We rent long-range FPV quadcopters to survey and film crews, who fly them hard and bring some back broken.
We need a bare quadcopter frame for 15-inch propellers; we fit our own motors, electronics and batteries.

1. Volume is 2,000 frames a year, at a middle price.
2. Propellers are 381 mm across. Their tips must stay at least 60 mm apart. Only the motor supports may lie under the discs.
3. Motors bolt on with four M4 screws on a 30 mm circle or four M3 on a 19 mm circle. A shaft end up to 9 mm across sticks out of the base.
4. Each motor pulls 86 N at full thrust, all four at once. No motor may tilt more than 2° under it. Payload is 7.5 kg, bolted underneath.
5. The bare frame weighs at most 950 g and fits a 580 mm square case without propellers.
6. It holds a motor controller (57 mm square, 8 mm thick) and a flight controller (41 mm square, 10 mm thick), both on a 30.5 mm M3 square. A video transmitter and a receiver use 20, 25.5 or 30.5 mm squares.
7. A 20 mm wide camera at the nose tilts up by at least 20°. An SMA antenna, up to 9 mm thick, points aft and up.
8. On top go one battery up to 200 mm long, or two of 190 mm in line, all up to 70 mm wide. They are strapped and must not touch screw heads.
9. Our crews must change a broken motor support in the field with hand keys, leaving the boards in place.
10. It works in rain and dust, from -10 to 40 °C.
11. The maker is a general light-engineering shop with mills, lathes, routers, sheet-metal and press work, printing and die cutting. Outside moulders, foundries, composite-sheet and fastener suppliers support it.

---

**What the thrust and the propellers ask for**

The frame has no driven axis. It holds four motors square, carries 4 × 86 = 344 N into the centre, and houses the electronics. Tilt at full thrust governs the arms. Crash repair governs the joints. Below, x runs aft from the frame's centre. The assembly is drawn upside down, so thrust acts downward in it, toward the top plate.

**Layout**

1. *A true X, with motors 340 mm from the centre.* Neighbouring axes are 340 × √2 = 481 mm apart, so the tips are 100 mm apart. A radius of 312 mm would just give the required 60 mm, but would leave only 9 mm between the discs and the nose corners of the deck. At 325 mm that gap would be 21 mm, but two wide packs in line would come within 8 mm of the discs. At 340 mm the two gaps are 34 and 21 mm.

2. *Four separate flat arms.* A one-piece cross needs a blank about 540 mm square, 0.29 m², and one crash scraps all of it. Four arms take about 0.058 m² of rectangles. A 20 × 1 mm tube would be lighter: 60 mm² of section against 200, and stiffer. But it needs a clamp at the root and another at the motor, and a slipped clamp turns the motor's axis. A flat arm carries the motor holes itself, and the mass limit allows it.

3. *Arms between two plates.* Thrust makes 86 N × 273.5 mm = 23.5 N·m at an arm's outer screw. A single 4 mm plate would take that in bending: in a strip 28 mm wide, about 315 MPa. With a 4 mm deck on one side and a 3 mm clamp plate on the other, the plates take it as a push and a pull, 13.5 mm apart: 23.5 / 0.0135 = 1.7 kN.

**Arms stiff enough to keep the motors upright**

4. *Section 20 × 10 mm.* The plates end 88 mm from the centre, which leaves 252 mm free. In carbon-epoxy of 55 GPa the motor tilts by FL²/2EI = 86 × 252² / (2 × 55,000 × 1,667) = 0.030 rad, or 1.7°. An 8 mm arm would tilt about 3.3° and fail. At the outer screw, 23.5 N·m over 327 mm³ is 72 MPa. The weakest section is between the notches at the inner screw: even if the plates took nothing there, 26.5 N·m over 247 mm³ would be 107 MPa.

5. *Sheet.* Every plate is T700 carbon-epoxy with symmetric 0/90 plies, 600 MPa in bending, and 0° along each piece. Phenolic laminate is cheaper, but serves only to prove router programs and fits on the ground. At about 8 GPa a phenolic arm would tilt some 12°, and 72 MPa exceeds its lasting limit of about 50 MPa. **A phenolic frame must not be flown.**

**Roots that must grip, and still come out**

6. *Two M4 screws per arm, at 32 and 66.5 mm, and two cross screws.* At 3 N·m each clamps with about 3 / (0.2 × 0.004) = 3.75 kN. An arm's two screws and half a cross screw hold 2.5 × 3.75 × 0.2 = 1.9 kN by friction, against 1.7 kN at the outer screw, but 86 N × 308 mm / 13.5 mm = 2.0 kN at the inner one. Friction alone falls short, so the roots also butt on 45° mitres, and the screws can bear in the holes.

7. *Knurled press nuts in the deck's bay side.* The clamp screws need no spanner among the boards. The counterbores are 1.6 mm deep, so 2.4 mm of deck is left round each screw, of which 2.1 mm can bear on it inside the 0.3 mm chamfer.

8. *Open roots.* A 6.5 mm fork passes the stack screw's head, and a step in each mitre passes the cross screw. An arm therefore slides out along its length. A cross-shaped key with 0.05 mm of play a side centres the four forks.

**A bay for the boards**

9. *30 mm high, on eight M3 standoffs.* From the deck, the stack screws stand 28 − 4 = 24 mm tall. A 25 mm bay would leave 1 mm over their tips, less than the top plate can sag under the batteries; this one leaves 6 mm. Nylon spacers and silicone grommets leave 6.95 mm between the two boards and keep them off the carbon deck, which conducts.

10. *End mounts at x = −111 and 114.5 mm* carry the three square patterns, with slots for cooling and ties. Motor wires run along the arms and enter the bay's open sides.

11. *Camera plates 20 mm apart.* Their tabs are pressed into the deck and loose in the top plate, so the lid lifts off and the camera stays. An arc slot gives 25° of tilt.

12. *A TPU antenna holder* grips the tail standoffs and aims the antenna 30° up.

**Batteries over the screw heads**

13. A 3 mm rubber pad and four strips stand 1.35 mm above the 1.65 mm heads. A single pack is strapped through the top plate, and its lead comes up through the window behind it. Two packs in line are strapped to the deck's side rails, and the lead leaves by the side of the bay.

**Making, at 2,000 a year**

- Deck, arms, key, clamp plate, top plate and camera plates: CNC-routed from flat carbon-epoxy sheet. Inside corners need cutter radii, and changes need no tooling.
- Antenna holder: injection-moulded, with 1° of draft and a square socket hole, so that two mould halves do without a slide.
- Pad and strips: die-cut from self-adhesive NBR.
- Bought: zinc-flake coated screws, nuts, press nuts, standoffs, spacers and grommets.

**Assembly**

1. Press ten nuts and two camera plates into the deck.
2. Fit the stack screws, nuts, spacers, grommets and lock nuts.
3. Screw on the standoffs.
4. Lay down the key, arms and clamp plate. Start all ten clamp screws, push the arms home and tighten crosswise to 3 N·m with thread locker.
5. Push on the antenna holder, then fit the top plate with eight screws.
6. Stick on the pad and strips.

To change an arm, disconnect and unbolt its motor. Draw the arm's two screws and any payload screw beside it, ease the neighbouring screws and pull the arm out.

**Check against the brief**

- Price and volume: not costed. Sheet, routing time and the mould have to be priced at 2,000 a year, and the routing time set against the shop's routers.
- Maker: met; the shop routs, presses and die-cuts, and an outside moulder makes the antenna holder.
- Tip gap: met, 100 mm. Discs clear of the body: met, 33 mm at the antenna holder's sleeves, which stand out past the tail corners. Two 70 mm wide packs in line stay √(50.4² + 205.4²) − 190.5 = 21 mm from the discs in plan. With the motors at 325 mm it would be 8 mm, and a slipped pack would soon meet a blade. Even with 21 mm, the packs must be strapped centrally.
- Motor patterns and shaft: met; the shaft hole is 11 mm.
- Thrust and 2° tilt: 1.7° by calculation, to be tested, since the sum takes the root as rigid. Only 0.3° is left for the root's give, which must be worked out before release, with the plates' fibres at 45° to the arms. The 2.0 kN at the inner screw exceeds the 1.9 kN that friction holds, so the root needs more clamping force, from larger or further screws, and must then be tested for slip.
- Payload: to be tested. Four M3 holes pass through clamp plate and deck. Even the whole 344 N, shared evenly, is 86 N a screw.
- Mass: not shown. As drawn it is about 880 g by estimate, against 950 g. That leaves some 70 g for a longer nose and firmer roots, whose mass must be worked out, and the frame is to be weighed.
- Case: met, 539 mm square.
- Boards: the patterns and outlines fit. With 3.2 mm of parts above the motor controller's board and 3 mm below the flight controller's, only 0.75 mm is left between them on soft grommets, to be tested.
- Camera: missed with two packs in line. They reach 32 mm ahead of the camera's pivot and may block its view. The nose must carry the camera further forward; how far has to be worked out from the lens's angle. With one pack, the slot gives 25°. The top plate's notch is 21 mm wide, since one of 20 mm would be no wider than the camera, and free tilt is to be tested.
- Antenna: met. With 25 mm standoffs, a 9 mm antenna would pass two packs in line by only 0.4 mm, and a pack 1 mm too far aft would touch it. The 30 mm standoffs lift the packs and widen the gap to 0.4 + 5 × cos 30° = 4.7 mm.
- Batteries: heads cleared by 1.35 mm. With the whole 344 N on the pad, a carbon top plate simply supported on the inner standoffs would sag about 1.6 mm. It lies 6 mm above the stack screws' tips, so 4.4 mm is left. The flight controller's board lies 11.95 mm under that plate and can carry 10 − 1.6 − 3 = 5.4 mm of parts on that side, so 11.95 − 5.4 − 1.6 = 4.95 mm is left there. With 25 mm standoffs the sagging carbon could touch the tips and short the parts.
- Field repair: met in layout, since the boards stay in place. The time is to be tried with a payload mount fitted, whose nuts sit in the bay.
- Rain, dust and temperature: to be tested. The steel screws would rust first, so they are bought zinc-flake coated. The coat changes their friction, so the tightening torque is to be tried again.

The model below doesn't have the longer nose or the firmer roots. It can't be released before both are in.

design.py (build123d, millimetres) builds the pieces and their assembly, and ends with product, the parts list, where each made piece names the folder of its shop programs. Its other words: bodies: what moves as one, the first standing still; joins: how the copies of a body hold; order: each copy with the way it comes from, and how far; carries: the load of its use; yearly: how many are made in a year; spec: the ratings, loads, sizes and flows of such a product; tools: tool points with their payload.

FILE: design.py
"""Carbon plate frame of a 15-inch long-range quadcopter."""

import math

from build123d import *


# Sheet and stack-up
CARBON_SHEET = "carbon-epoxy sheet T700, 3K twill faces, symmetric 0/90 plies"  # every plate of a frame that flies; 0 lies along each piece's x
CARBON_GPA, CARBON_MPA = 55, 600  # least modulus and strength in bending: at peak thrust an arm bends about 5 mm and bears 72 MPa
ARM_T = 10
PLATE_T = 3  # clamp plate and top plate
DECK_T = 4
BAY_H = 30  # 6 mm over the stack screws' tips, as the top plate can sag under the batteries
ARM_CHAMFER = 0.5
PLATE_CHAMFER = 0.3

# Threads and holes
M3, M4 = 3, 4
M2_CLEAR = 2.2
M3_CLEAR = 3.2
M4_CLEAR = 4.2
ACCESS_D = 6.5  # passes the head of a stack screw
CENTRE_D = 5.5

# Standard faces
STACK_PITCH = 30.5  # M3 square of flight and motor controllers
SMALL_PITCHES = (20, 25.5)  # M2 squares of video transmitters and receivers
MICRO_PITCH = 9  # M2 square, set on its corner
MOTOR_CIRCLE = 30  # 4 x M4, motors of the 4720 and 5315 classes
SMALL_MOTOR_CIRCLE = 19  # 4 x M3, motors of the 3115 class
CAMERA_GAP = 20  # FPV camera of the 20 mm class, M2 side screws
SMA_D = 6.5  # SMA bulkhead socket, 1/4-36

# Arm: x runs from the frame's centre to the tip
ARM_ANGLES = (45, 135, 225, 315)
MOTOR_R = 340  # keeps the discs 21 mm from two 70 mm wide packs in line
ARM_W = 20
SHAFT_D = 11
PAD_W = 31.5
PAD_WAIST_W = 27
PAD_CORNER = 11  # each side of the motor axis
PAD_FLARE = 33  # inboard of the motor axis
PAD_POINT = 44  # outboard of the motor axis, to where the flanks would meet
PAD_CORNER_R, PAD_WAIST_R, FLARE_R, TIP_R = 5, 25, 70, 3
ROOT_SCREWS = (32, 66.5)  # from the frame's centre
CROSS_SCREW = 26
ROOT_W = 28.5
ROOT_TAPER_END = 92
MITRE_R, ROOT_R, TAPER_R = 1, 3, 100  # the roots butt against each other along the frame's axes
STEP_R = 2.5  # a step in each mitre passes the cross screw
PASS_W, PASS_NECK, PASS_R = 5, 19, 2.4  # a notch in each flank passes an accessory screw
FORK_R = 3  # the root is forked round the key and the head of a stack screw

# Root key
KEY_HUB = 14
KEY_SPAN = 30
KEY_R = 2.5
KEY_PLAY = 0.05  # a side, in the forks of the roots

# Clamp plate; the deck's middle has the same lobes and windows
WAIST_X, WAIST_Y = 50.5, 32
LOBE_X, LOBE_Y = 75, 62
WAIST_R, LOBE_R = 5, 4.5
WINDOW_IN_X, WINDOW_IN_Y = 12.5, 33
WINDOW_OUT_X, WINDOW_OUT_Y = 38, 55
WINDOW_IN_R, WINDOW_OUT_R = 5, 3
ACCESSORY_X, ACCESSORY_Y = 31.5, 15  # M3 screws of a payload mount pass the roots and the deck, to nuts in the bay
TIE_HOLES = ((-47.5, 0), (37.5, 0))
TIE_D = 2.5

# Deck
DECK_W = 58
TAIL_W = 54
RAILS_W = 78
TAIL_X = 172.5
NOTCH_X, NOTCH_W = -163.5, 24
EAR_X, EAR_Y = -175, 19.5  # where the flanks of an ear would meet
EAR_R = 4
CROTCH_R = 2.5
INSIDE_R, OUTSIDE_R, TAIL_R = 3, 5, 3.5
NOSE_RAIL = (-127.5, -74)  # ends of the straight; both run down at 45 degrees
TAIL_RAIL = (71, 130.5)
STRAP_W = 6
STRAP_INSET = 1.5  # from the end of a rail's straight to that of its slot
STRAP_TOE_R, STRAP_HEEL_R = 1.5, 5
MOUNTS_X = (-111, 114.5)
MOUNT_SLOTS = ((11.5, 12), (16.5, 22))  # distance from the mount's middle, length
MOUNT_SLOT_W = 3
SPARE_X = (-146, -82.5, 82.5, 146)
LEAD_X, LEAD_D = 59, 18
TAIL_SLOT_X, TAIL_SLOT_PITCH = 156.5, 21.5
TAIL_SLOT_L, TAIL_SLOT_W = 12.5, 2.5
NOSE_POST = (-167, 19)
MID_POST_X, TAIL_POST_X, POST_Y = 65.5, 169, 23.5

# Top plate
TOP_TAPER = (140, 148)  # it narrows from the deck's width to the tail's
TOP_NOSE_X, TOP_NOTCH_X, TOP_NOTCH_W = -170.5, -160.5, 31
TOP_EAR_Y = 22.5
TOP_CAMERA_X, TOP_CAMERA_W, TOP_CAMERA_R = -152, 21, 2  # the camera tilts up through this notch
TOP_SHOULDER_X = -160
TOP_FORK_X, TOP_FORK_W = 159, 32
TOP_VENTS = ((-107, 42, 37), (71, 26, 24))  # x, length, width
LEAD_WINDOW = (127, 42, 37)  # the battery lead and its XT90 plug come up here, behind a centred pack of up to 200 mm
TOP_STRAP_X, TOP_STRAP_Y = 42, 22  # the straps cross the bay ahead of the stack and behind it
TOP_STRAP_L, TOP_STRAP_W = 28, 3

# Camera plate
CAMERA_T = 2
CAMERA_X = -143  # middle of the tabs; the plates end 2 mm ahead of a 42 mm board on the nose mount
CAMERA_FRONT, CAMERA_BACK = -19, 9
CAMERA_FRONT_R = 6
TAB_L = 10
DECK_TAB_H, TOP_TAB_H = 2.2, 2.7
TAB_R, RELIEF_W, RELIEF_R = 0.5, 2.5, 1.2
SHOULDER_NIP = 0.1  # the shoulders stand this much higher than the standoffs, so the top plate clamps them
TOP_TAB_PLAY = 0.25  # the top plate lifts off by hand, also where the tabs' sheet runs thick
DECK_MORTISE = (TAB_L - 0.08, CAMERA_T + 0.05)  # length, width: the tabs are pressed into the deck
TOP_MORTISE = (TAB_L + TOP_TAB_PLAY, CAMERA_T + TOP_TAB_PLAY)
MORTISE_DEPTH = 2.5
BONE_R = 1  # reliefs beside the ends of a mortise, for the tab's square corners
PIVOT = (-15, -2)  # off centre, so that the camera clears the deck at full tilt
TILT_R, TILT_MAX = 8, 25  # arc slot for the screw that locks the camera's angle

# Antenna holder
HOLDER_GRIP = 0.2  # the sleeves are this much under the standoffs' flats
HOLDER_H = BAY_H + 0.3  # squeezed between deck and top plate
HOLDER_DRAFT, HOLDER_LEAD_IN = 1, 0.5
SLEEVE_D = 9.2
BRIDGE_T, BRIDGE_H = 7, 6
TOWER_T, TOWER_W, TOWER_H, TOWER_R = 10, 16, 20, 1
SMA_X, SMA_H = 0.5, 13.5  # middle of the face under the socket's nut
SMA_RISE = 30  # the antenna points aft and, in flight, this far up
SMA_PANEL = 3  # under the socket's nut
SMA_POCKET_AF = 8.5  # at the deck; it narrows to the socket's 8 mm hexagon

# Battery pad
GRIP_L, GRIP_W, GRIP_T, GRIP_R = 108, 36, 3, 5  # thick enough to keep the battery off the screw heads
STRIP_L, STRIP_W, STRIP_R = 88, 7, 2  # strips of the same rubber carry a pack that is strapped to the deck's rails
STRIP_X, STRIP_Y = 116, 23

# Bought parts
BUTTON_HEADS = {M3: (5.7, 1.65, 2), M4: (7.6, 2.2, 2.5)}  # ISO 7380: head diameter, height, key
CLAMP_SCREW_L, POST_SCREW_L, STACK_SCREW_L = 20, 10, 28
PRESS_NUT_D, PRESS_NUT_H = 8.7, 2  # broaching nut for laminates, type KF2-M4
PRESS_SHANK_D, PRESS_SHANK_H = 6.4, 1.5  # drawn at the hole's size; its knurl is 6.8 across and cuts 0.2 into the wall
PRESS_SEAT_H = PRESS_SHANK_H + 0.1  # the rest of the deck's thickness bears on the screw
STANDOFF_AF, STANDOFF_THREAD_L = 5.5, 8
SPACER_D, SPACER_H, SPACER_EDGE = 6, 3, 0.2  # one under each grommet: 4.9 mm from the clamp screws to the first board, 7 mm on to the second
NUT_AF, NUT_H, LOCK_NUT_H = 5.5, 2.4, 4
GROMMET_D, GROMMET_NECK, BOARD_T = 6, 4, 1.6  # for the 4 mm holes of stacked boards
TALL_GROMMET_H, SHORT_GROMMET_H = 6.6, 4.5  # motor controller, flight controller

# Heights above the floor
TOP_Z = GRIP_T
BAY_Z = TOP_Z + PLATE_T
DECK_Z = BAY_Z + BAY_H
ARM_Z = DECK_Z + DECK_T
CLAMP_Z = ARM_Z + ARM_T
HEAD_Z = CLAMP_Z + PLATE_T

UP = (Align.CENTER, Align.CENTER, Align.MIN)
DOWN = (Align.CENTER, Align.CENTER, Align.MAX)


def polar(r, degrees, x=0):
    return x + r * math.cos(math.radians(degrees)), r * math.sin(math.radians(degrees))


def square(pitch, x=0):
    return [(x + i * pitch / 2, j * pitch / 2) for i, j in ((1, 1), (-1, 1), (-1, -1), (1, -1))]


# Hole patterns
CLAMP_POINTS = [polar(r, a) for a in ARM_ANGLES for r in ROOT_SCREWS] + [(0, CROSS_SCREW), (0, -CROSS_SCREW)]
STACK_POINTS = square(STACK_PITCH)
POST_POINTS = [(x, side * y) for x, y in (NOSE_POST, (-MID_POST_X, POST_Y), (MID_POST_X, POST_Y), (TAIL_POST_X, POST_Y)) for side in (1, -1)]
ACCESSORY_POINTS = [(side * ACCESSORY_X, side * y) for side in (1, -1) for y in (0, ACCESSORY_Y)]
SPARE_POINTS = [(x, 0) for x in SPARE_X]
MOUNT_M3_POINTS = [p for x in MOUNTS_X for p in square(STACK_PITCH, x)]
MOUNT_M2_POINTS = [p for x in MOUNTS_X for p in [*square(SMALL_PITCHES[0], x), *square(SMALL_PITCHES[1], x), *(polar(MICRO_PITCH / math.sqrt(2), a, x) for a in range(0, 360, 90))]]
CAMERA_POINTS = [(CAMERA_X, side * (CAMERA_GAP + CAMERA_T) / 2) for side in (1, -1)]
STRIP_POINTS = [(i * STRIP_X, j * STRIP_Y) for i in (1, -1) for j in (1, -1)]
ROOT_POINTS = [(r, 0) for r in ROOT_SCREWS]
MOTOR_POINTS = [polar(MOTOR_CIRCLE / 2, a, MOTOR_R) for a in range(45, 360, 90)]
SMALL_MOTOR_POINTS = [polar(SMALL_MOTOR_CIRCLE / 2, a, MOTOR_R) for a in range(45, 360, 90)]


def rounded(corners):
    """A polygon from its corners (x, y, radius)."""
    with BuildSketch() as shape:
        Polygon(*[(x, y) for x, y, _ in corners], align=None)
        for x, y, radius in corners:
            if radius:
                fillet(shape.vertices().sort_by_distance((x, y, 0))[0], radius)
    return shape.sketch


def symmetric(half):
    """The same from the corners on one side of the x axis."""
    return rounded(half + [(x, -y, radius) for x, y, radius in reversed(half) if y])


def face_edges(part):
    """The edges of a plate's two flat faces."""
    levels = part.edges().filter_by(Plane.XY).group_by(Axis.Z)
    return levels[0] + levels[-1]


def arm_outline():
    """Fork and steps are open toward the centre, so an arm slides out once its own two screws are drawn."""
    heel, cross = KEY_HUB / 2, CROSS_SCREW / math.sqrt(2)
    horn, notch = cross + STEP_R, (ACCESSORY_X + ACCESSORY_Y) / math.sqrt(2)
    return symmetric([
        (MOTOR_R + PAD_POINT, 0, TIP_R),
        (MOTOR_R + PAD_CORNER, PAD_W / 2, PAD_CORNER_R),
        (MOTOR_R, PAD_WAIST_W / 2, PAD_WAIST_R),
        (MOTOR_R - PAD_CORNER, PAD_W / 2, PAD_CORNER_R),
        (MOTOR_R - PAD_FLARE, ARM_W / 2, FLARE_R),
        (ROOT_TAPER_END, ARM_W / 2, TAPER_R),
        (notch + PASS_W / 2, ROOT_W / 2, MITRE_R),
        (notch + PASS_W / 2, PASS_NECK / 2, PASS_R),
        (notch - PASS_W / 2, PASS_NECK / 2, PASS_R),
        (notch - PASS_W / 2, ROOT_W / 2, MITRE_R),
        (2 * horn - ROOT_W / 2, ROOT_W / 2, ROOT_R),
        (horn, horn, MITRE_R),
        (horn, cross - STEP_R, STEP_R),
        (cross - STEP_R, cross - STEP_R, MITRE_R),
        (heel, heel, MITRE_R),
        (heel, ACCESS_D / 2, KEY_R),
        (STACK_PITCH / math.sqrt(2) + ACCESS_D / 2, ACCESS_D / 2, FORK_R),
    ])


def make_arm():
    with BuildPart() as arm:
        extrude(arm_outline(), ARM_T)
        with Locations((MOTOR_R, 0)):
            Hole(SHAFT_D / 2)
        with Locations(*ROOT_POINTS):
            Hole(M4_CLEAR / 2)
        chamfer(face_edges(arm), ARM_CHAMFER)
        with Locations(*MOTOR_POINTS):
            Hole(M4_CLEAR / 2)
        with Locations(*SMALL_MOTOR_POINTS):
            Hole(M3_CLEAR / 2)
    return arm.part


def key_outline():
    hub, tip, flank = KEY_HUB / 2 - KEY_PLAY, KEY_SPAN / 2, ACCESS_D / 2 - KEY_PLAY
    finger = [(hub, -flank, KEY_R), (tip, -flank, KEY_R), (tip, flank, KEY_R), (hub, flank, KEY_R), (hub, hub, MITRE_R)]
    return rounded([(x * c - y * s, x * s + y * c, radius) for c, s in ((1, 0), (0, 1), (-1, 0), (0, -1)) for x, y, radius in finger])


def make_root_key():
    with BuildPart() as key:
        extrude(key_outline(), ARM_T)
        Hole(CENTRE_D / 2)
        chamfer(face_edges(key), ARM_CHAMFER)
    return key.part


def clamp_outline():
    return symmetric([(WAIST_X, WAIST_Y, WAIST_R), (LOBE_X, LOBE_Y, LOBE_R), (-LOBE_X, LOBE_Y, LOBE_R), (-WAIST_X, WAIST_Y, WAIST_R)])


def side_windows():
    """The two openings between the arms."""
    corners = [(WINDOW_IN_X, WINDOW_IN_Y, WINDOW_IN_R), (WINDOW_OUT_X, WINDOW_OUT_Y, WINDOW_OUT_R), (-WINDOW_OUT_X, WINDOW_OUT_Y, WINDOW_OUT_R), (-WINDOW_IN_X, WINDOW_IN_Y, WINDOW_IN_R)]
    with BuildSketch() as windows:
        add(rounded(corners))
        mirror(about=Plane.XZ)
    return windows.sketch


def make_clamp_plate():
    with BuildPart() as plate:
        extrude(clamp_outline(), PLATE_T)
        extrude(side_windows(), PLATE_T, both=True, mode=Mode.SUBTRACT)
        Hole(CENTRE_D / 2)
        with Locations(*CLAMP_POINTS):
            Hole(M4_CLEAR / 2)
        with Locations(*STACK_POINTS):
            Hole(ACCESS_D / 2)
        chamfer(face_edges(plate), PLATE_CHAMFER)
        with Locations(*ACCESSORY_POINTS):
            Hole(M3_CLEAR / 2)
        with Locations(*TIE_HOLES):
            Hole(TIE_D / 2)
    return plate.part


def deck_outline():
    side, tail, rail = DECK_W / 2, TAIL_W / 2, RAILS_W / 2
    crotch = WAIST_X - (WAIST_Y - side) * (LOBE_X - WAIST_X) / (LOBE_Y - WAIST_Y)
    return symmetric([
        (TAIL_X, tail, TAIL_R),
        (TAIL_RAIL[1] + rail - tail, tail, INSIDE_R),
        (TAIL_RAIL[1], rail, OUTSIDE_R),
        (TAIL_RAIL[0], rail, OUTSIDE_R),
        (TAIL_RAIL[0] - rail + side, side, INSIDE_R),
        (crotch, side, CROTCH_R),
        (LOBE_X, LOBE_Y, LOBE_R),  # the deck's lobes back those of the clamp plate
        (-LOBE_X, LOBE_Y, LOBE_R),
        (-crotch, side, CROTCH_R),
        (NOSE_RAIL[1] + rail - side, side, INSIDE_R),
        (NOSE_RAIL[1], rail, OUTSIDE_R),
        (NOSE_RAIL[0], rail, OUTSIDE_R),
        (NOSE_RAIL[0] - rail + side, side, INSIDE_R),
        (EAR_X + side - EAR_Y, side, OUTSIDE_R),
        (EAR_X, EAR_Y, EAR_R),
        (NOTCH_X, NOTCH_W / 2, INSIDE_R),
    ])


def strap_slots():
    """The slots behind the four rails."""
    inner, outer = DECK_W / 2, DECK_W / 2 + STRAP_W
    with BuildSketch() as slots:
        for start, end in (NOSE_RAIL, TAIL_RAIL):
            a, b = start + STRAP_INSET, end - STRAP_INSET
            add(rounded([(a - STRAP_W, inner, STRAP_TOE_R), (b + STRAP_W, inner, STRAP_TOE_R), (b, outer, STRAP_HEEL_R), (a, outer, STRAP_HEEL_R)]))
        mirror(about=Plane.XZ)
    return slots.sketch


def mount_slots():
    """Two rings of cooling and tie slots in each end mount."""
    with BuildSketch() as slots:
        with Locations(*[(x, 0) for x in MOUNTS_X]):
            for distance, length in MOUNT_SLOTS:
                with PolarLocations(distance, 4):
                    SlotOverall(length, MOUNT_SLOT_W, rotation=90)
    return slots.sketch


def tail_slots():
    with BuildSketch() as slots:
        with Locations((TAIL_SLOT_X, 0)), GridLocations(0, TAIL_SLOT_PITCH, 1, 2):
            SlotOverall(TAIL_SLOT_L, TAIL_SLOT_W)
    return slots.sketch


def mortises(length, width):
    """Seats for the tabs of the camera plates, with flat ends and flanks."""
    with BuildSketch() as slots:
        with Locations(*CAMERA_POINTS):
            Rectangle(length, width)
            with GridLocations(length - 2 * BONE_R, 0, 2, 1):
                SlotCenterToCenter(width, 2 * BONE_R, rotation=90)
    return slots.sketch


def make_deck():
    with BuildPart() as deck:
        extrude(deck_outline(), DECK_T)
        extrude(side_windows(), DECK_T, both=True, mode=Mode.SUBTRACT)
        extrude(strap_slots(), DECK_T, both=True, mode=Mode.SUBTRACT)
        with Locations((LEAD_X, 0)):
            Hole(LEAD_D / 2)
        Hole(CENTRE_D / 2)
        with Locations(*POST_POINTS, *STACK_POINTS):
            Hole(M3_CLEAR / 2)
        with Locations(*CLAMP_POINTS):
            Hole(M4_CLEAR / 2)
        extrude(mortises(*DECK_MORTISE), MORTISE_DEPTH, mode=Mode.SUBTRACT)  # blind, from the bay side
        chamfer(face_edges(deck), PLATE_CHAMFER)
        with Locations(*CLAMP_POINTS):  # seats of the press nuts
            Cylinder(PRESS_SHANK_D / 2, PRESS_SEAT_H, align=UP, mode=Mode.SUBTRACT)
        with Locations(*ACCESSORY_POINTS):  # in line with those of the clamp plate
            Hole(M3_CLEAR / 2)
        with Locations(*MOUNT_M3_POINTS, *SPARE_POINTS):
            Hole(M3_CLEAR / 2)
        with Locations(*MOUNT_M2_POINTS):
            Hole(M2_CLEAR / 2)
        extrude(mount_slots(), DECK_T, mode=Mode.SUBTRACT)
        extrude(tail_slots(), DECK_T, mode=Mode.SUBTRACT)
    return deck.part


def top_outline():
    return symmetric([
        (TOP_FORK_X, TOP_FORK_W / 2, INSIDE_R),
        (TAIL_X, TOP_FORK_W / 2, TAIL_R),
        (TAIL_X, TAIL_W / 2, TAIL_R),
        (TOP_TAPER[1], TAIL_W / 2, OUTSIDE_R),
        (TOP_TAPER[0], DECK_W / 2, OUTSIDE_R),
        (TOP_SHOULDER_X, DECK_W / 2, OUTSIDE_R),
        (TOP_NOSE_X, TOP_EAR_Y, TAIL_R),
        (TOP_NOSE_X, TOP_NOTCH_W / 2, TAIL_R),
        (TOP_NOTCH_X, TOP_NOTCH_W / 2, TOP_CAMERA_R),
        (TOP_NOTCH_X, TOP_CAMERA_W / 2, TOP_CAMERA_R),
        (TOP_CAMERA_X, TOP_CAMERA_W / 2, TOP_CAMERA_R),
    ])


def top_windows():
    with BuildSketch() as windows:
        for x, length, width in (*TOP_VENTS, LEAD_WINDOW):
            with Locations((x, 0)):
                RectangleRounded(length, width, OUTSIDE_R)
    return windows.sketch


def top_strap_slots():
    with BuildSketch() as slots:
        with GridLocations(2 * TOP_STRAP_X, 2 * TOP_STRAP_Y, 2, 2):
            SlotOverall(TOP_STRAP_L, TOP_STRAP_W)
    return slots.sketch


def make_top_plate():
    with BuildPart() as plate:
        extrude(top_outline(), PLATE_T)
        extrude(top_windows(), PLATE_T, mode=Mode.SUBTRACT)
        extrude(top_strap_slots(), PLATE_T, mode=Mode.SUBTRACT)
        extrude(mortises(*TOP_MORTISE), PLATE_T, mode=Mode.SUBTRACT)
        with Locations(*POST_POINTS):
            Hole(M3_CLEAR / 2)
        chamfer(face_edges(plate), PLATE_CHAMFER)
    return plate.part


def camera_outline():
    """The deck lies toward +y, the top plate toward -y. Each tab has a relief at its root."""
    edge, tab = (BAY_H + SHOULDER_NIP) / 2, TAB_L / 2
    floor = edge - RELIEF_W / 2

    def side(height):
        flank = [(tab + RELIEF_W, edge, 0), (tab + RELIEF_W, floor, RELIEF_R), (tab, floor, RELIEF_R), (tab, edge + height, TAB_R)]
        return [(CAMERA_BACK, edge, TAB_R), *flank, *[(-x, y, radius) for x, y, radius in reversed(flank)], (CAMERA_FRONT, edge, CAMERA_FRONT_R)]

    return rounded(side(DECK_TAB_H) + [(x, -y, radius) for x, y, radius in reversed(side(TOP_TAB_H))])


def tilt_slot():
    with BuildSketch() as slot:
        with BuildLine(mode=Mode.PRIVATE) as path:
            CenterArc(PIVOT, TILT_R, 0, TILT_MAX)
        SlotArc(path.edge(), M2_CLEAR)
    return slot.sketch


def make_camera_plate():
    with BuildPart() as plate:
        extrude(camera_outline(), CAMERA_T)
        extrude(tilt_slot(), CAMERA_T, both=True, mode=Mode.SUBTRACT)
        with Locations(PIVOT):
            Hole(M2_CLEAR / 2)
    return plate.part


def socket_seat():
    """The face under the nut of the antenna's socket; its z runs along the antenna."""
    aft, up = polar(1, SMA_RISE)
    return Plane((SMA_X, 0, SMA_H), x_dir=(0, 1, 0), z_dir=(aft, 0, up))


def socket_pocket():
    """The room behind the socket's panel, open toward the deck and the nose. Its cheeks hold the socket's hexagon."""
    with BuildPart() as pocket:
        with BuildSketch():
            with Locations((BRIDGE_T / 2 - SMA_PANEL, 0)):
                Rectangle(TOWER_T, SMA_POCKET_AF, align=(Align.MAX, Align.CENTER))
        extrude(amount=TOWER_H, taper=HOLDER_DRAFT)
        split(bisect_by=socket_seat().offset(-SMA_PANEL), keep=Keep.BOTTOM)
    return pocket.part


def socket_hole():
    """Square, so that the two halves of the mould meet in it and need no slide."""
    with BuildPart() as hole:
        with BuildSketch(socket_seat()):
            Rectangle(SMA_D, SMA_D)
        extrude(amount=-SMA_PANEL)
    return hole.part


def holder_body():
    """The holder's outside: a tower on a bridge between two sleeves."""
    with BuildPart() as body:
        with BuildSketch():
            with Locations(((BRIDGE_T - TOWER_T) / 2, 0)):
                RectangleRounded(TOWER_T, TOWER_W, TOWER_R)
        extrude(amount=TOWER_H, taper=HOLDER_DRAFT)
        split(bisect_by=socket_seat(), keep=Keep.BOTTOM)
        with BuildSketch():
            Rectangle(BRIDGE_T, 2 * POST_Y)
        extrude(amount=BRIDGE_H, taper=HOLDER_DRAFT)
        with GridLocations(0, 2 * POST_Y, 1, 2):
            Cone(SLEEVE_D / 2, SLEEVE_D / 2 - HOLDER_H * math.tan(math.radians(HOLDER_DRAFT)), HOLDER_H, align=UP)
    return body.part


def sleeve_bores():
    """Hexagonal, with a lead-in; they keep the tail standoffs from turning."""
    apothem = (STANDOFF_AF - HOLDER_GRIP) / 2
    with BuildPart() as bores:
        with BuildSketch():
            with GridLocations(0, 2 * POST_Y, 1, 2):
                RegularPolygon(apothem, 6, major_radius=False, rotation=30)
        extrude(amount=HOLDER_H)
        with BuildSketch():
            with GridLocations(0, 2 * POST_Y, 1, 2):
                RegularPolygon(apothem + HOLDER_LEAD_IN, 6, major_radius=False, rotation=30)
        extrude(amount=HOLDER_LEAD_IN, taper=45)
    return bores.part


def make_antenna_holder():
    """z = 0 lies on the deck. The sleeves are pushed over the tail standoffs, and the top plate squeezes them."""
    with BuildPart() as holder:
        add(holder_body())
        add(sleeve_bores(), mode=Mode.SUBTRACT)
        add(socket_pocket(), mode=Mode.SUBTRACT)
        add(socket_hole(), mode=Mode.SUBTRACT)
    return holder.part


def make_battery_pad():
    with BuildPart() as pad:
        with BuildSketch():
            RectangleRounded(GRIP_L, GRIP_W, GRIP_R)
        extrude(amount=GRIP_T)
    return pad.part


def make_pad_strip():
    with BuildPart() as strip:
        with BuildSketch():
            RectangleRounded(STRIP_L, STRIP_W, STRIP_R)
        extrude(amount=GRIP_T)
    return strip.part


def make_standoff():
    """Hexagon standoff with an M3 thread in each end."""
    with BuildPart() as standoff:
        Cylinder(0.59 * STANDOFF_AF, BAY_H, align=UP)
        chamfer(face_edges(standoff), 0.08 * STANDOFF_AF)
        with BuildSketch():
            RegularPolygon(STANDOFF_AF / 2, 6, major_radius=False, rotation=30)
        extrude(amount=BAY_H, mode=Mode.INTERSECT)
        with Locations((0, 0, 0), (0, 0, BAY_H - STANDOFF_THREAD_L)):
            Cylinder(M3 / 2, STANDOFF_THREAD_L, align=UP, mode=Mode.SUBTRACT)
    return standoff.part


def make_stack_spacer():
    with BuildPart() as spacer:
        Cylinder(SPACER_D / 2, SPACER_H, align=UP)
        chamfer(face_edges(spacer), SPACER_EDGE)
        Hole(M3_CLEAR / 2)
    return spacer.part


def make_button_screw(d, length):
    """ISO 7380."""
    head_d, head_h, key = BUTTON_HEADS[d]
    rim, crown, lead = 0.15 * head_h, 0.62 * key, 0.12 * d
    with BuildPart() as screw:
        with BuildSketch(Plane.XZ):
            with BuildLine():
                Polyline((crown, head_h), (0, head_h), (0, -length), (d / 2 - lead, -length), (d / 2, lead - length), (d / 2, 0), (head_d / 2, 0), (head_d / 2, rim))
                RadiusArc((crown, head_h), (head_d / 2, rim), head_d / 2)
            make_face()
        revolve(axis=Axis.Z)
        with BuildSketch(Plane.XY.offset(head_h)):
            RegularPolygon(key / 2, 6, major_radius=False)
        extrude(amount=-0.6 * head_h, mode=Mode.SUBTRACT)
    return screw.part


def make_press_nut():
    with BuildPart() as nut:
        Cylinder(PRESS_NUT_D / 2, PRESS_NUT_H, align=UP)
        Cylinder(PRESS_SHANK_D / 2, PRESS_SHANK_H, align=DOWN)
        Hole(M4 / 2)
    return nut.part


def make_nut(height):
    """An M3 nut: ISO 4032, or ISO 10511 with the collar of its nylon insert."""
    with BuildPart() as nut:
        with BuildSketch():
            RegularPolygon(NUT_AF / 2, 6, major_radius=False)
        extrude(amount=NUT_H)
        Cylinder(0.47 * NUT_AF, height, align=UP)
        Hole(M3 / 2)
    return nut.part


def make_grommet(height):
    with BuildPart() as grommet:
        Cylinder(GROMMET_D / 2, height, align=UP)
        with BuildSketch(Plane.XY.offset(height / 2)):
            Circle(GROMMET_D / 2)
            Circle(GROMMET_NECK / 2, mode=Mode.SUBTRACT)
        extrude(amount=BOARD_T / 2, both=True, mode=Mode.SUBTRACT)
        Hole(M3 / 2)
    return grommet.part


if __name__ == "__main__":
    arm, camera_plate, standoff = make_arm(), make_camera_plate(), make_standoff()
    clamp_screw, post_screw, stack_screw = make_button_screw(M4, CLAMP_SCREW_L), make_button_screw(M3, POST_SCREW_L), make_button_screw(M3, STACK_SCREW_L)
    press_nut, lock_nut, nut = make_press_nut(), make_nut(LOCK_NUT_H), make_nut(NUT_H)
    tall_grommet, short_grommet = make_grommet(TALL_GROMMET_H), make_grommet(SHORT_GROMMET_H)
    spacer, strip = make_stack_spacer(), make_pad_strip()
    flip = (180, 0, 0)
    tall_z = DECK_Z - NUT_H - SPACER_H
    short_z = tall_z - TALL_GROMMET_H - SPACER_H
    assembly = Compound(children=[
        Location((0, 0, DECK_Z)) * make_deck(),  # Deck-1
        *[Location((0, 0, ARM_Z), (0, 0, a)) * arm for a in ARM_ANGLES],  # Arm
        Location((0, 0, ARM_Z), (0, 0, ARM_ANGLES[0])) * make_root_key(),  # Root key-1
        Location((0, 0, CLAMP_Z)) * make_clamp_plate(),  # Clamp plate-1
        *[Location((x, y, HEAD_Z)) * clamp_screw for x, y in CLAMP_POINTS],  # Clamp screw
        *[Location((x, y, DECK_Z), flip) * press_nut for x, y in CLAMP_POINTS],  # Press nut
        *[Location((x, y, ARM_Z)) * stack_screw for x, y in STACK_POINTS],  # Stack screw
        *[Location((x, y, DECK_Z), flip) * nut for x, y in STACK_POINTS],  # Stack nut
        *[Location((x, y, z)) * spacer for z in (tall_z, short_z) for x, y in STACK_POINTS],  # Stack spacer
        *[Location((x, y, tall_z), flip) * tall_grommet for x, y in STACK_POINTS],  # Tall grommet
        *[Location((x, y, short_z), flip) * short_grommet for x, y in STACK_POINTS],  # Short grommet
        *[Location((x, y, short_z - SHORT_GROMMET_H), flip) * lock_nut for x, y in STACK_POINTS],  # Lock nut
        *[Location((x, y, BAY_Z)) * standoff for x, y in POST_POINTS],  # Standoff
        *[Location((x, y, ARM_Z)) * post_screw for x, y in POST_POINTS],  # Deck screw
        *[Location((x, y + CAMERA_T / 2, BAY_Z + BAY_H / 2), (90, 0, 0)) * camera_plate for x, y in CAMERA_POINTS],  # Camera plate
        Location((TAIL_POST_X, 0, DECK_Z), flip) * make_antenna_holder(),  # Antenna holder-1
        Location((0, 0, TOP_Z)) * make_top_plate(),  # Top plate-1
        *[Location((x, y, TOP_Z), flip) * post_screw for x, y in POST_POINTS],  # Top screw
        Location((0, 0, 0)) * make_battery_pad(),  # Battery pad-1
        *[Location((x, y, 0)) * strip for x, y in STRIP_POINTS],  # Pad strip
    ])


def copies(name, count):
    return [f"{name}-{k + 1}" for k in range(count)]


CARBON = "#5c5a56 plastic"
ZINC_FLAKE = "zinc steel"  # every screw is bought zinc-flake coated
ABOVE, BELOW = [0, 0, 1], [0, 0, -1]
PEAK_THRUST = 86  # newtons at each motor; it acts toward the top plate
PAYLOAD_KG = 7.5
PADS = ["Battery pad-1", *copies("Pad strip", len(STRIP_POINTS))]

# The frame is sold bare: motors, boards, wires, straps and battery are the buyer's, so it has no moving axis, no drives and no cables.
product = {
    "name": "15-inch long-range FPV quadcopter frame",
    "yearly": 2000,
    "pieces": {
        "Deck": {"folder": "deck", "material": CARBON_SHEET, "finish": CARBON},
        "Arm": {"folder": "arm", "material": CARBON_SHEET, "finish": CARBON},
        "Root key": {"folder": "root_key", "material": CARBON_SHEET, "finish": CARBON},
        "Clamp plate": {"folder": "clamp_plate", "material": CARBON_SHEET, "finish": CARBON},
        "Top plate": {"folder": "top_plate", "material": CARBON_SHEET, "finish": CARBON},
        "Camera plate": {"folder": "camera_plate", "material": CARBON_SHEET, "finish": CARBON},
        "Antenna holder": {"folder": "antenna_holder", "material": "TPU", "finish": "black plastic"},  # 95 Shore A
        "Battery pad": {"folder": "battery_pad", "material": "rubber NBR", "finish": "black rubber"},
        "Pad strip": {"folder": "pad_strip", "material": "rubber NBR", "finish": "black rubber"},
        "Standoff": {"bought": f"hexagon standoff M3 x {BAY_H}, female-female, {STANDOFF_AF} across flats, aluminium", "material": "aluminium", "finish": "black anodised aluminium", "grams": 1.8,
                     "threads": [{"male": False, "d": M3, "pitch": 0.5, "from": [0, 0, a], "to": [0, 0, b]} for a, b in ((0, STANDOFF_THREAD_L), (BAY_H, BAY_H - STANDOFF_THREAD_L))]},
        "Clamp screw": {"bought": f"ISO7380 M4x{CLAMP_SCREW_L}", "finish": ZINC_FLAKE},  # class 10.9
        "Deck screw": {"bought": f"ISO7380 M3x{POST_SCREW_L}", "finish": ZINC_FLAKE},
        "Top screw": {"bought": f"ISO7380 M3x{POST_SCREW_L}", "finish": ZINC_FLAKE},
        "Stack screw": {"bought": f"ISO7380 M3x{STACK_SCREW_L}", "finish": ZINC_FLAKE},
        "Press nut": {"bought": "knurled broaching nut KF2-M4 for laminates", "material": "steel", "finish": "zinc steel", "grams": 0.9,
                      "threads": [{"male": False, "d": M4, "pitch": 0.7, "from": [0, 0, PRESS_NUT_H], "to": [0, 0, -PRESS_SHANK_H]}]},
        "Lock nut": {"bought": "ISO10511 M3"},
        "Stack nut": {"bought": "ISO4032 M3"},
        "Stack spacer": {"bought": f"round spacer M3 x {SPACER_H}, bore {M3_CLEAR}, outside {SPACER_D}, nylon", "material": "pa6", "finish": "black plastic", "grams": 0.07},
        "Tall grommet": {"bought": f"silicone board damping grommet M3 x {TALL_GROMMET_H}", "material": "silicone", "finish": "black rubber", "grams": 0.13},
        "Short grommet": {"bought": f"silicone board damping grommet M3 x {SHORT_GROMMET_H}", "material": "silicone", "finish": "black rubber", "grams": 0.08},
    },
    "bodies": {"frame": ["Deck-1"]},  # with every other copy
    # Pad and strips are self-adhesive. Clamp, deck and top screws and the stack nuts are set with medium thread locker, which has no join of its own
    "joins": [
        *[[name, "Deck-1", "press"] for name in copies("Press nut", len(CLAMP_POINTS)) + copies("Camera plate", 2)],
        *[[name, "Top plate-1", "glue"] for name in PADS],
    ],
    "order": [
        {"put": ["Deck-1"]},
        {"put": copies("Press nut", len(CLAMP_POINTS)), "from": BELOW, "travel": 10},
        {"put": copies("Camera plate", 2), "from": BELOW, "travel": 10},
        {"put": copies("Stack screw", 4), "from": ABOVE, "travel": 30},
        {"put": copies("Stack nut", 4), "from": BELOW, "travel": 30},
        {"put": copies("Stack spacer", 8)[:4], "from": BELOW, "travel": 25},
        {"put": copies("Tall grommet", 4), "from": BELOW, "travel": 25},
        {"put": copies("Stack spacer", 8)[4:], "from": BELOW, "travel": 15},
        {"put": copies("Short grommet", 4), "from": BELOW, "travel": 15},
        {"put": copies("Lock nut", 4), "from": BELOW, "travel": 10},
        {"put": copies("Standoff", len(POST_POINTS)), "from": BELOW, "travel": 25},
        {"put": copies("Deck screw", len(POST_POINTS)), "from": ABOVE, "travel": 15},
        {"put": ["Root key-1"], "from": ABOVE, "travel": 15},
        *[{"put": [name], "from": ABOVE, "travel": 15} for name in copies("Arm", len(ARM_ANGLES))],
        {"put": ["Clamp plate-1"], "from": ABOVE, "travel": 15},
        {"put": copies("Clamp screw", len(CLAMP_POINTS)), "from": ABOVE, "travel": 25},  # crosswise to 3 N m, with the arms pushed home on their mitres
        {"put": ["Antenna holder-1"], "from": BELOW, "travel": 35},
        {"put": ["Top plate-1"], "from": BELOW, "travel": 10},
        {"put": copies("Top screw", len(POST_POINTS)), "from": BELOW, "travel": 15},
        {"put": PADS, "from": BELOW, "travel": 10},
    ],
    # The payload is that of the finished aircraft; its mount is bolted through the four accessory holes, or strapped round the deck's rails
    "tools": [{"on": "Clamp plate-1", "at": [0, 0, HEAD_Z], "payload_kg": PAYLOAD_KG}],
    "carries": [{"on": copies("Arm", len(ARM_ANGLES)), "newtons": len(ARM_ANGLES) * PEAK_THRUST}],
    "spec": {
        "size": [540, 540, None],
        "grams": 880,
        "loads": [{"on": name, "newtons": PEAK_THRUST, "way": BELOW, "at": [*polar(MOTOR_R, a), ARM_Z]} for name, a in zip(copies("Arm", len(ARM_ANGLES)), ARM_ANGLES)],
        "mates": [["Arm-1", f"PCD {MOTOR_CIRCLE}"], ["Arm-1", f"PCD {SMALL_MOTOR_CIRCLE}"], *[["Deck-1", f"holes {pitch}"] for pitch in (STACK_PITCH, *SMALL_PITCHES)]],
    },
}
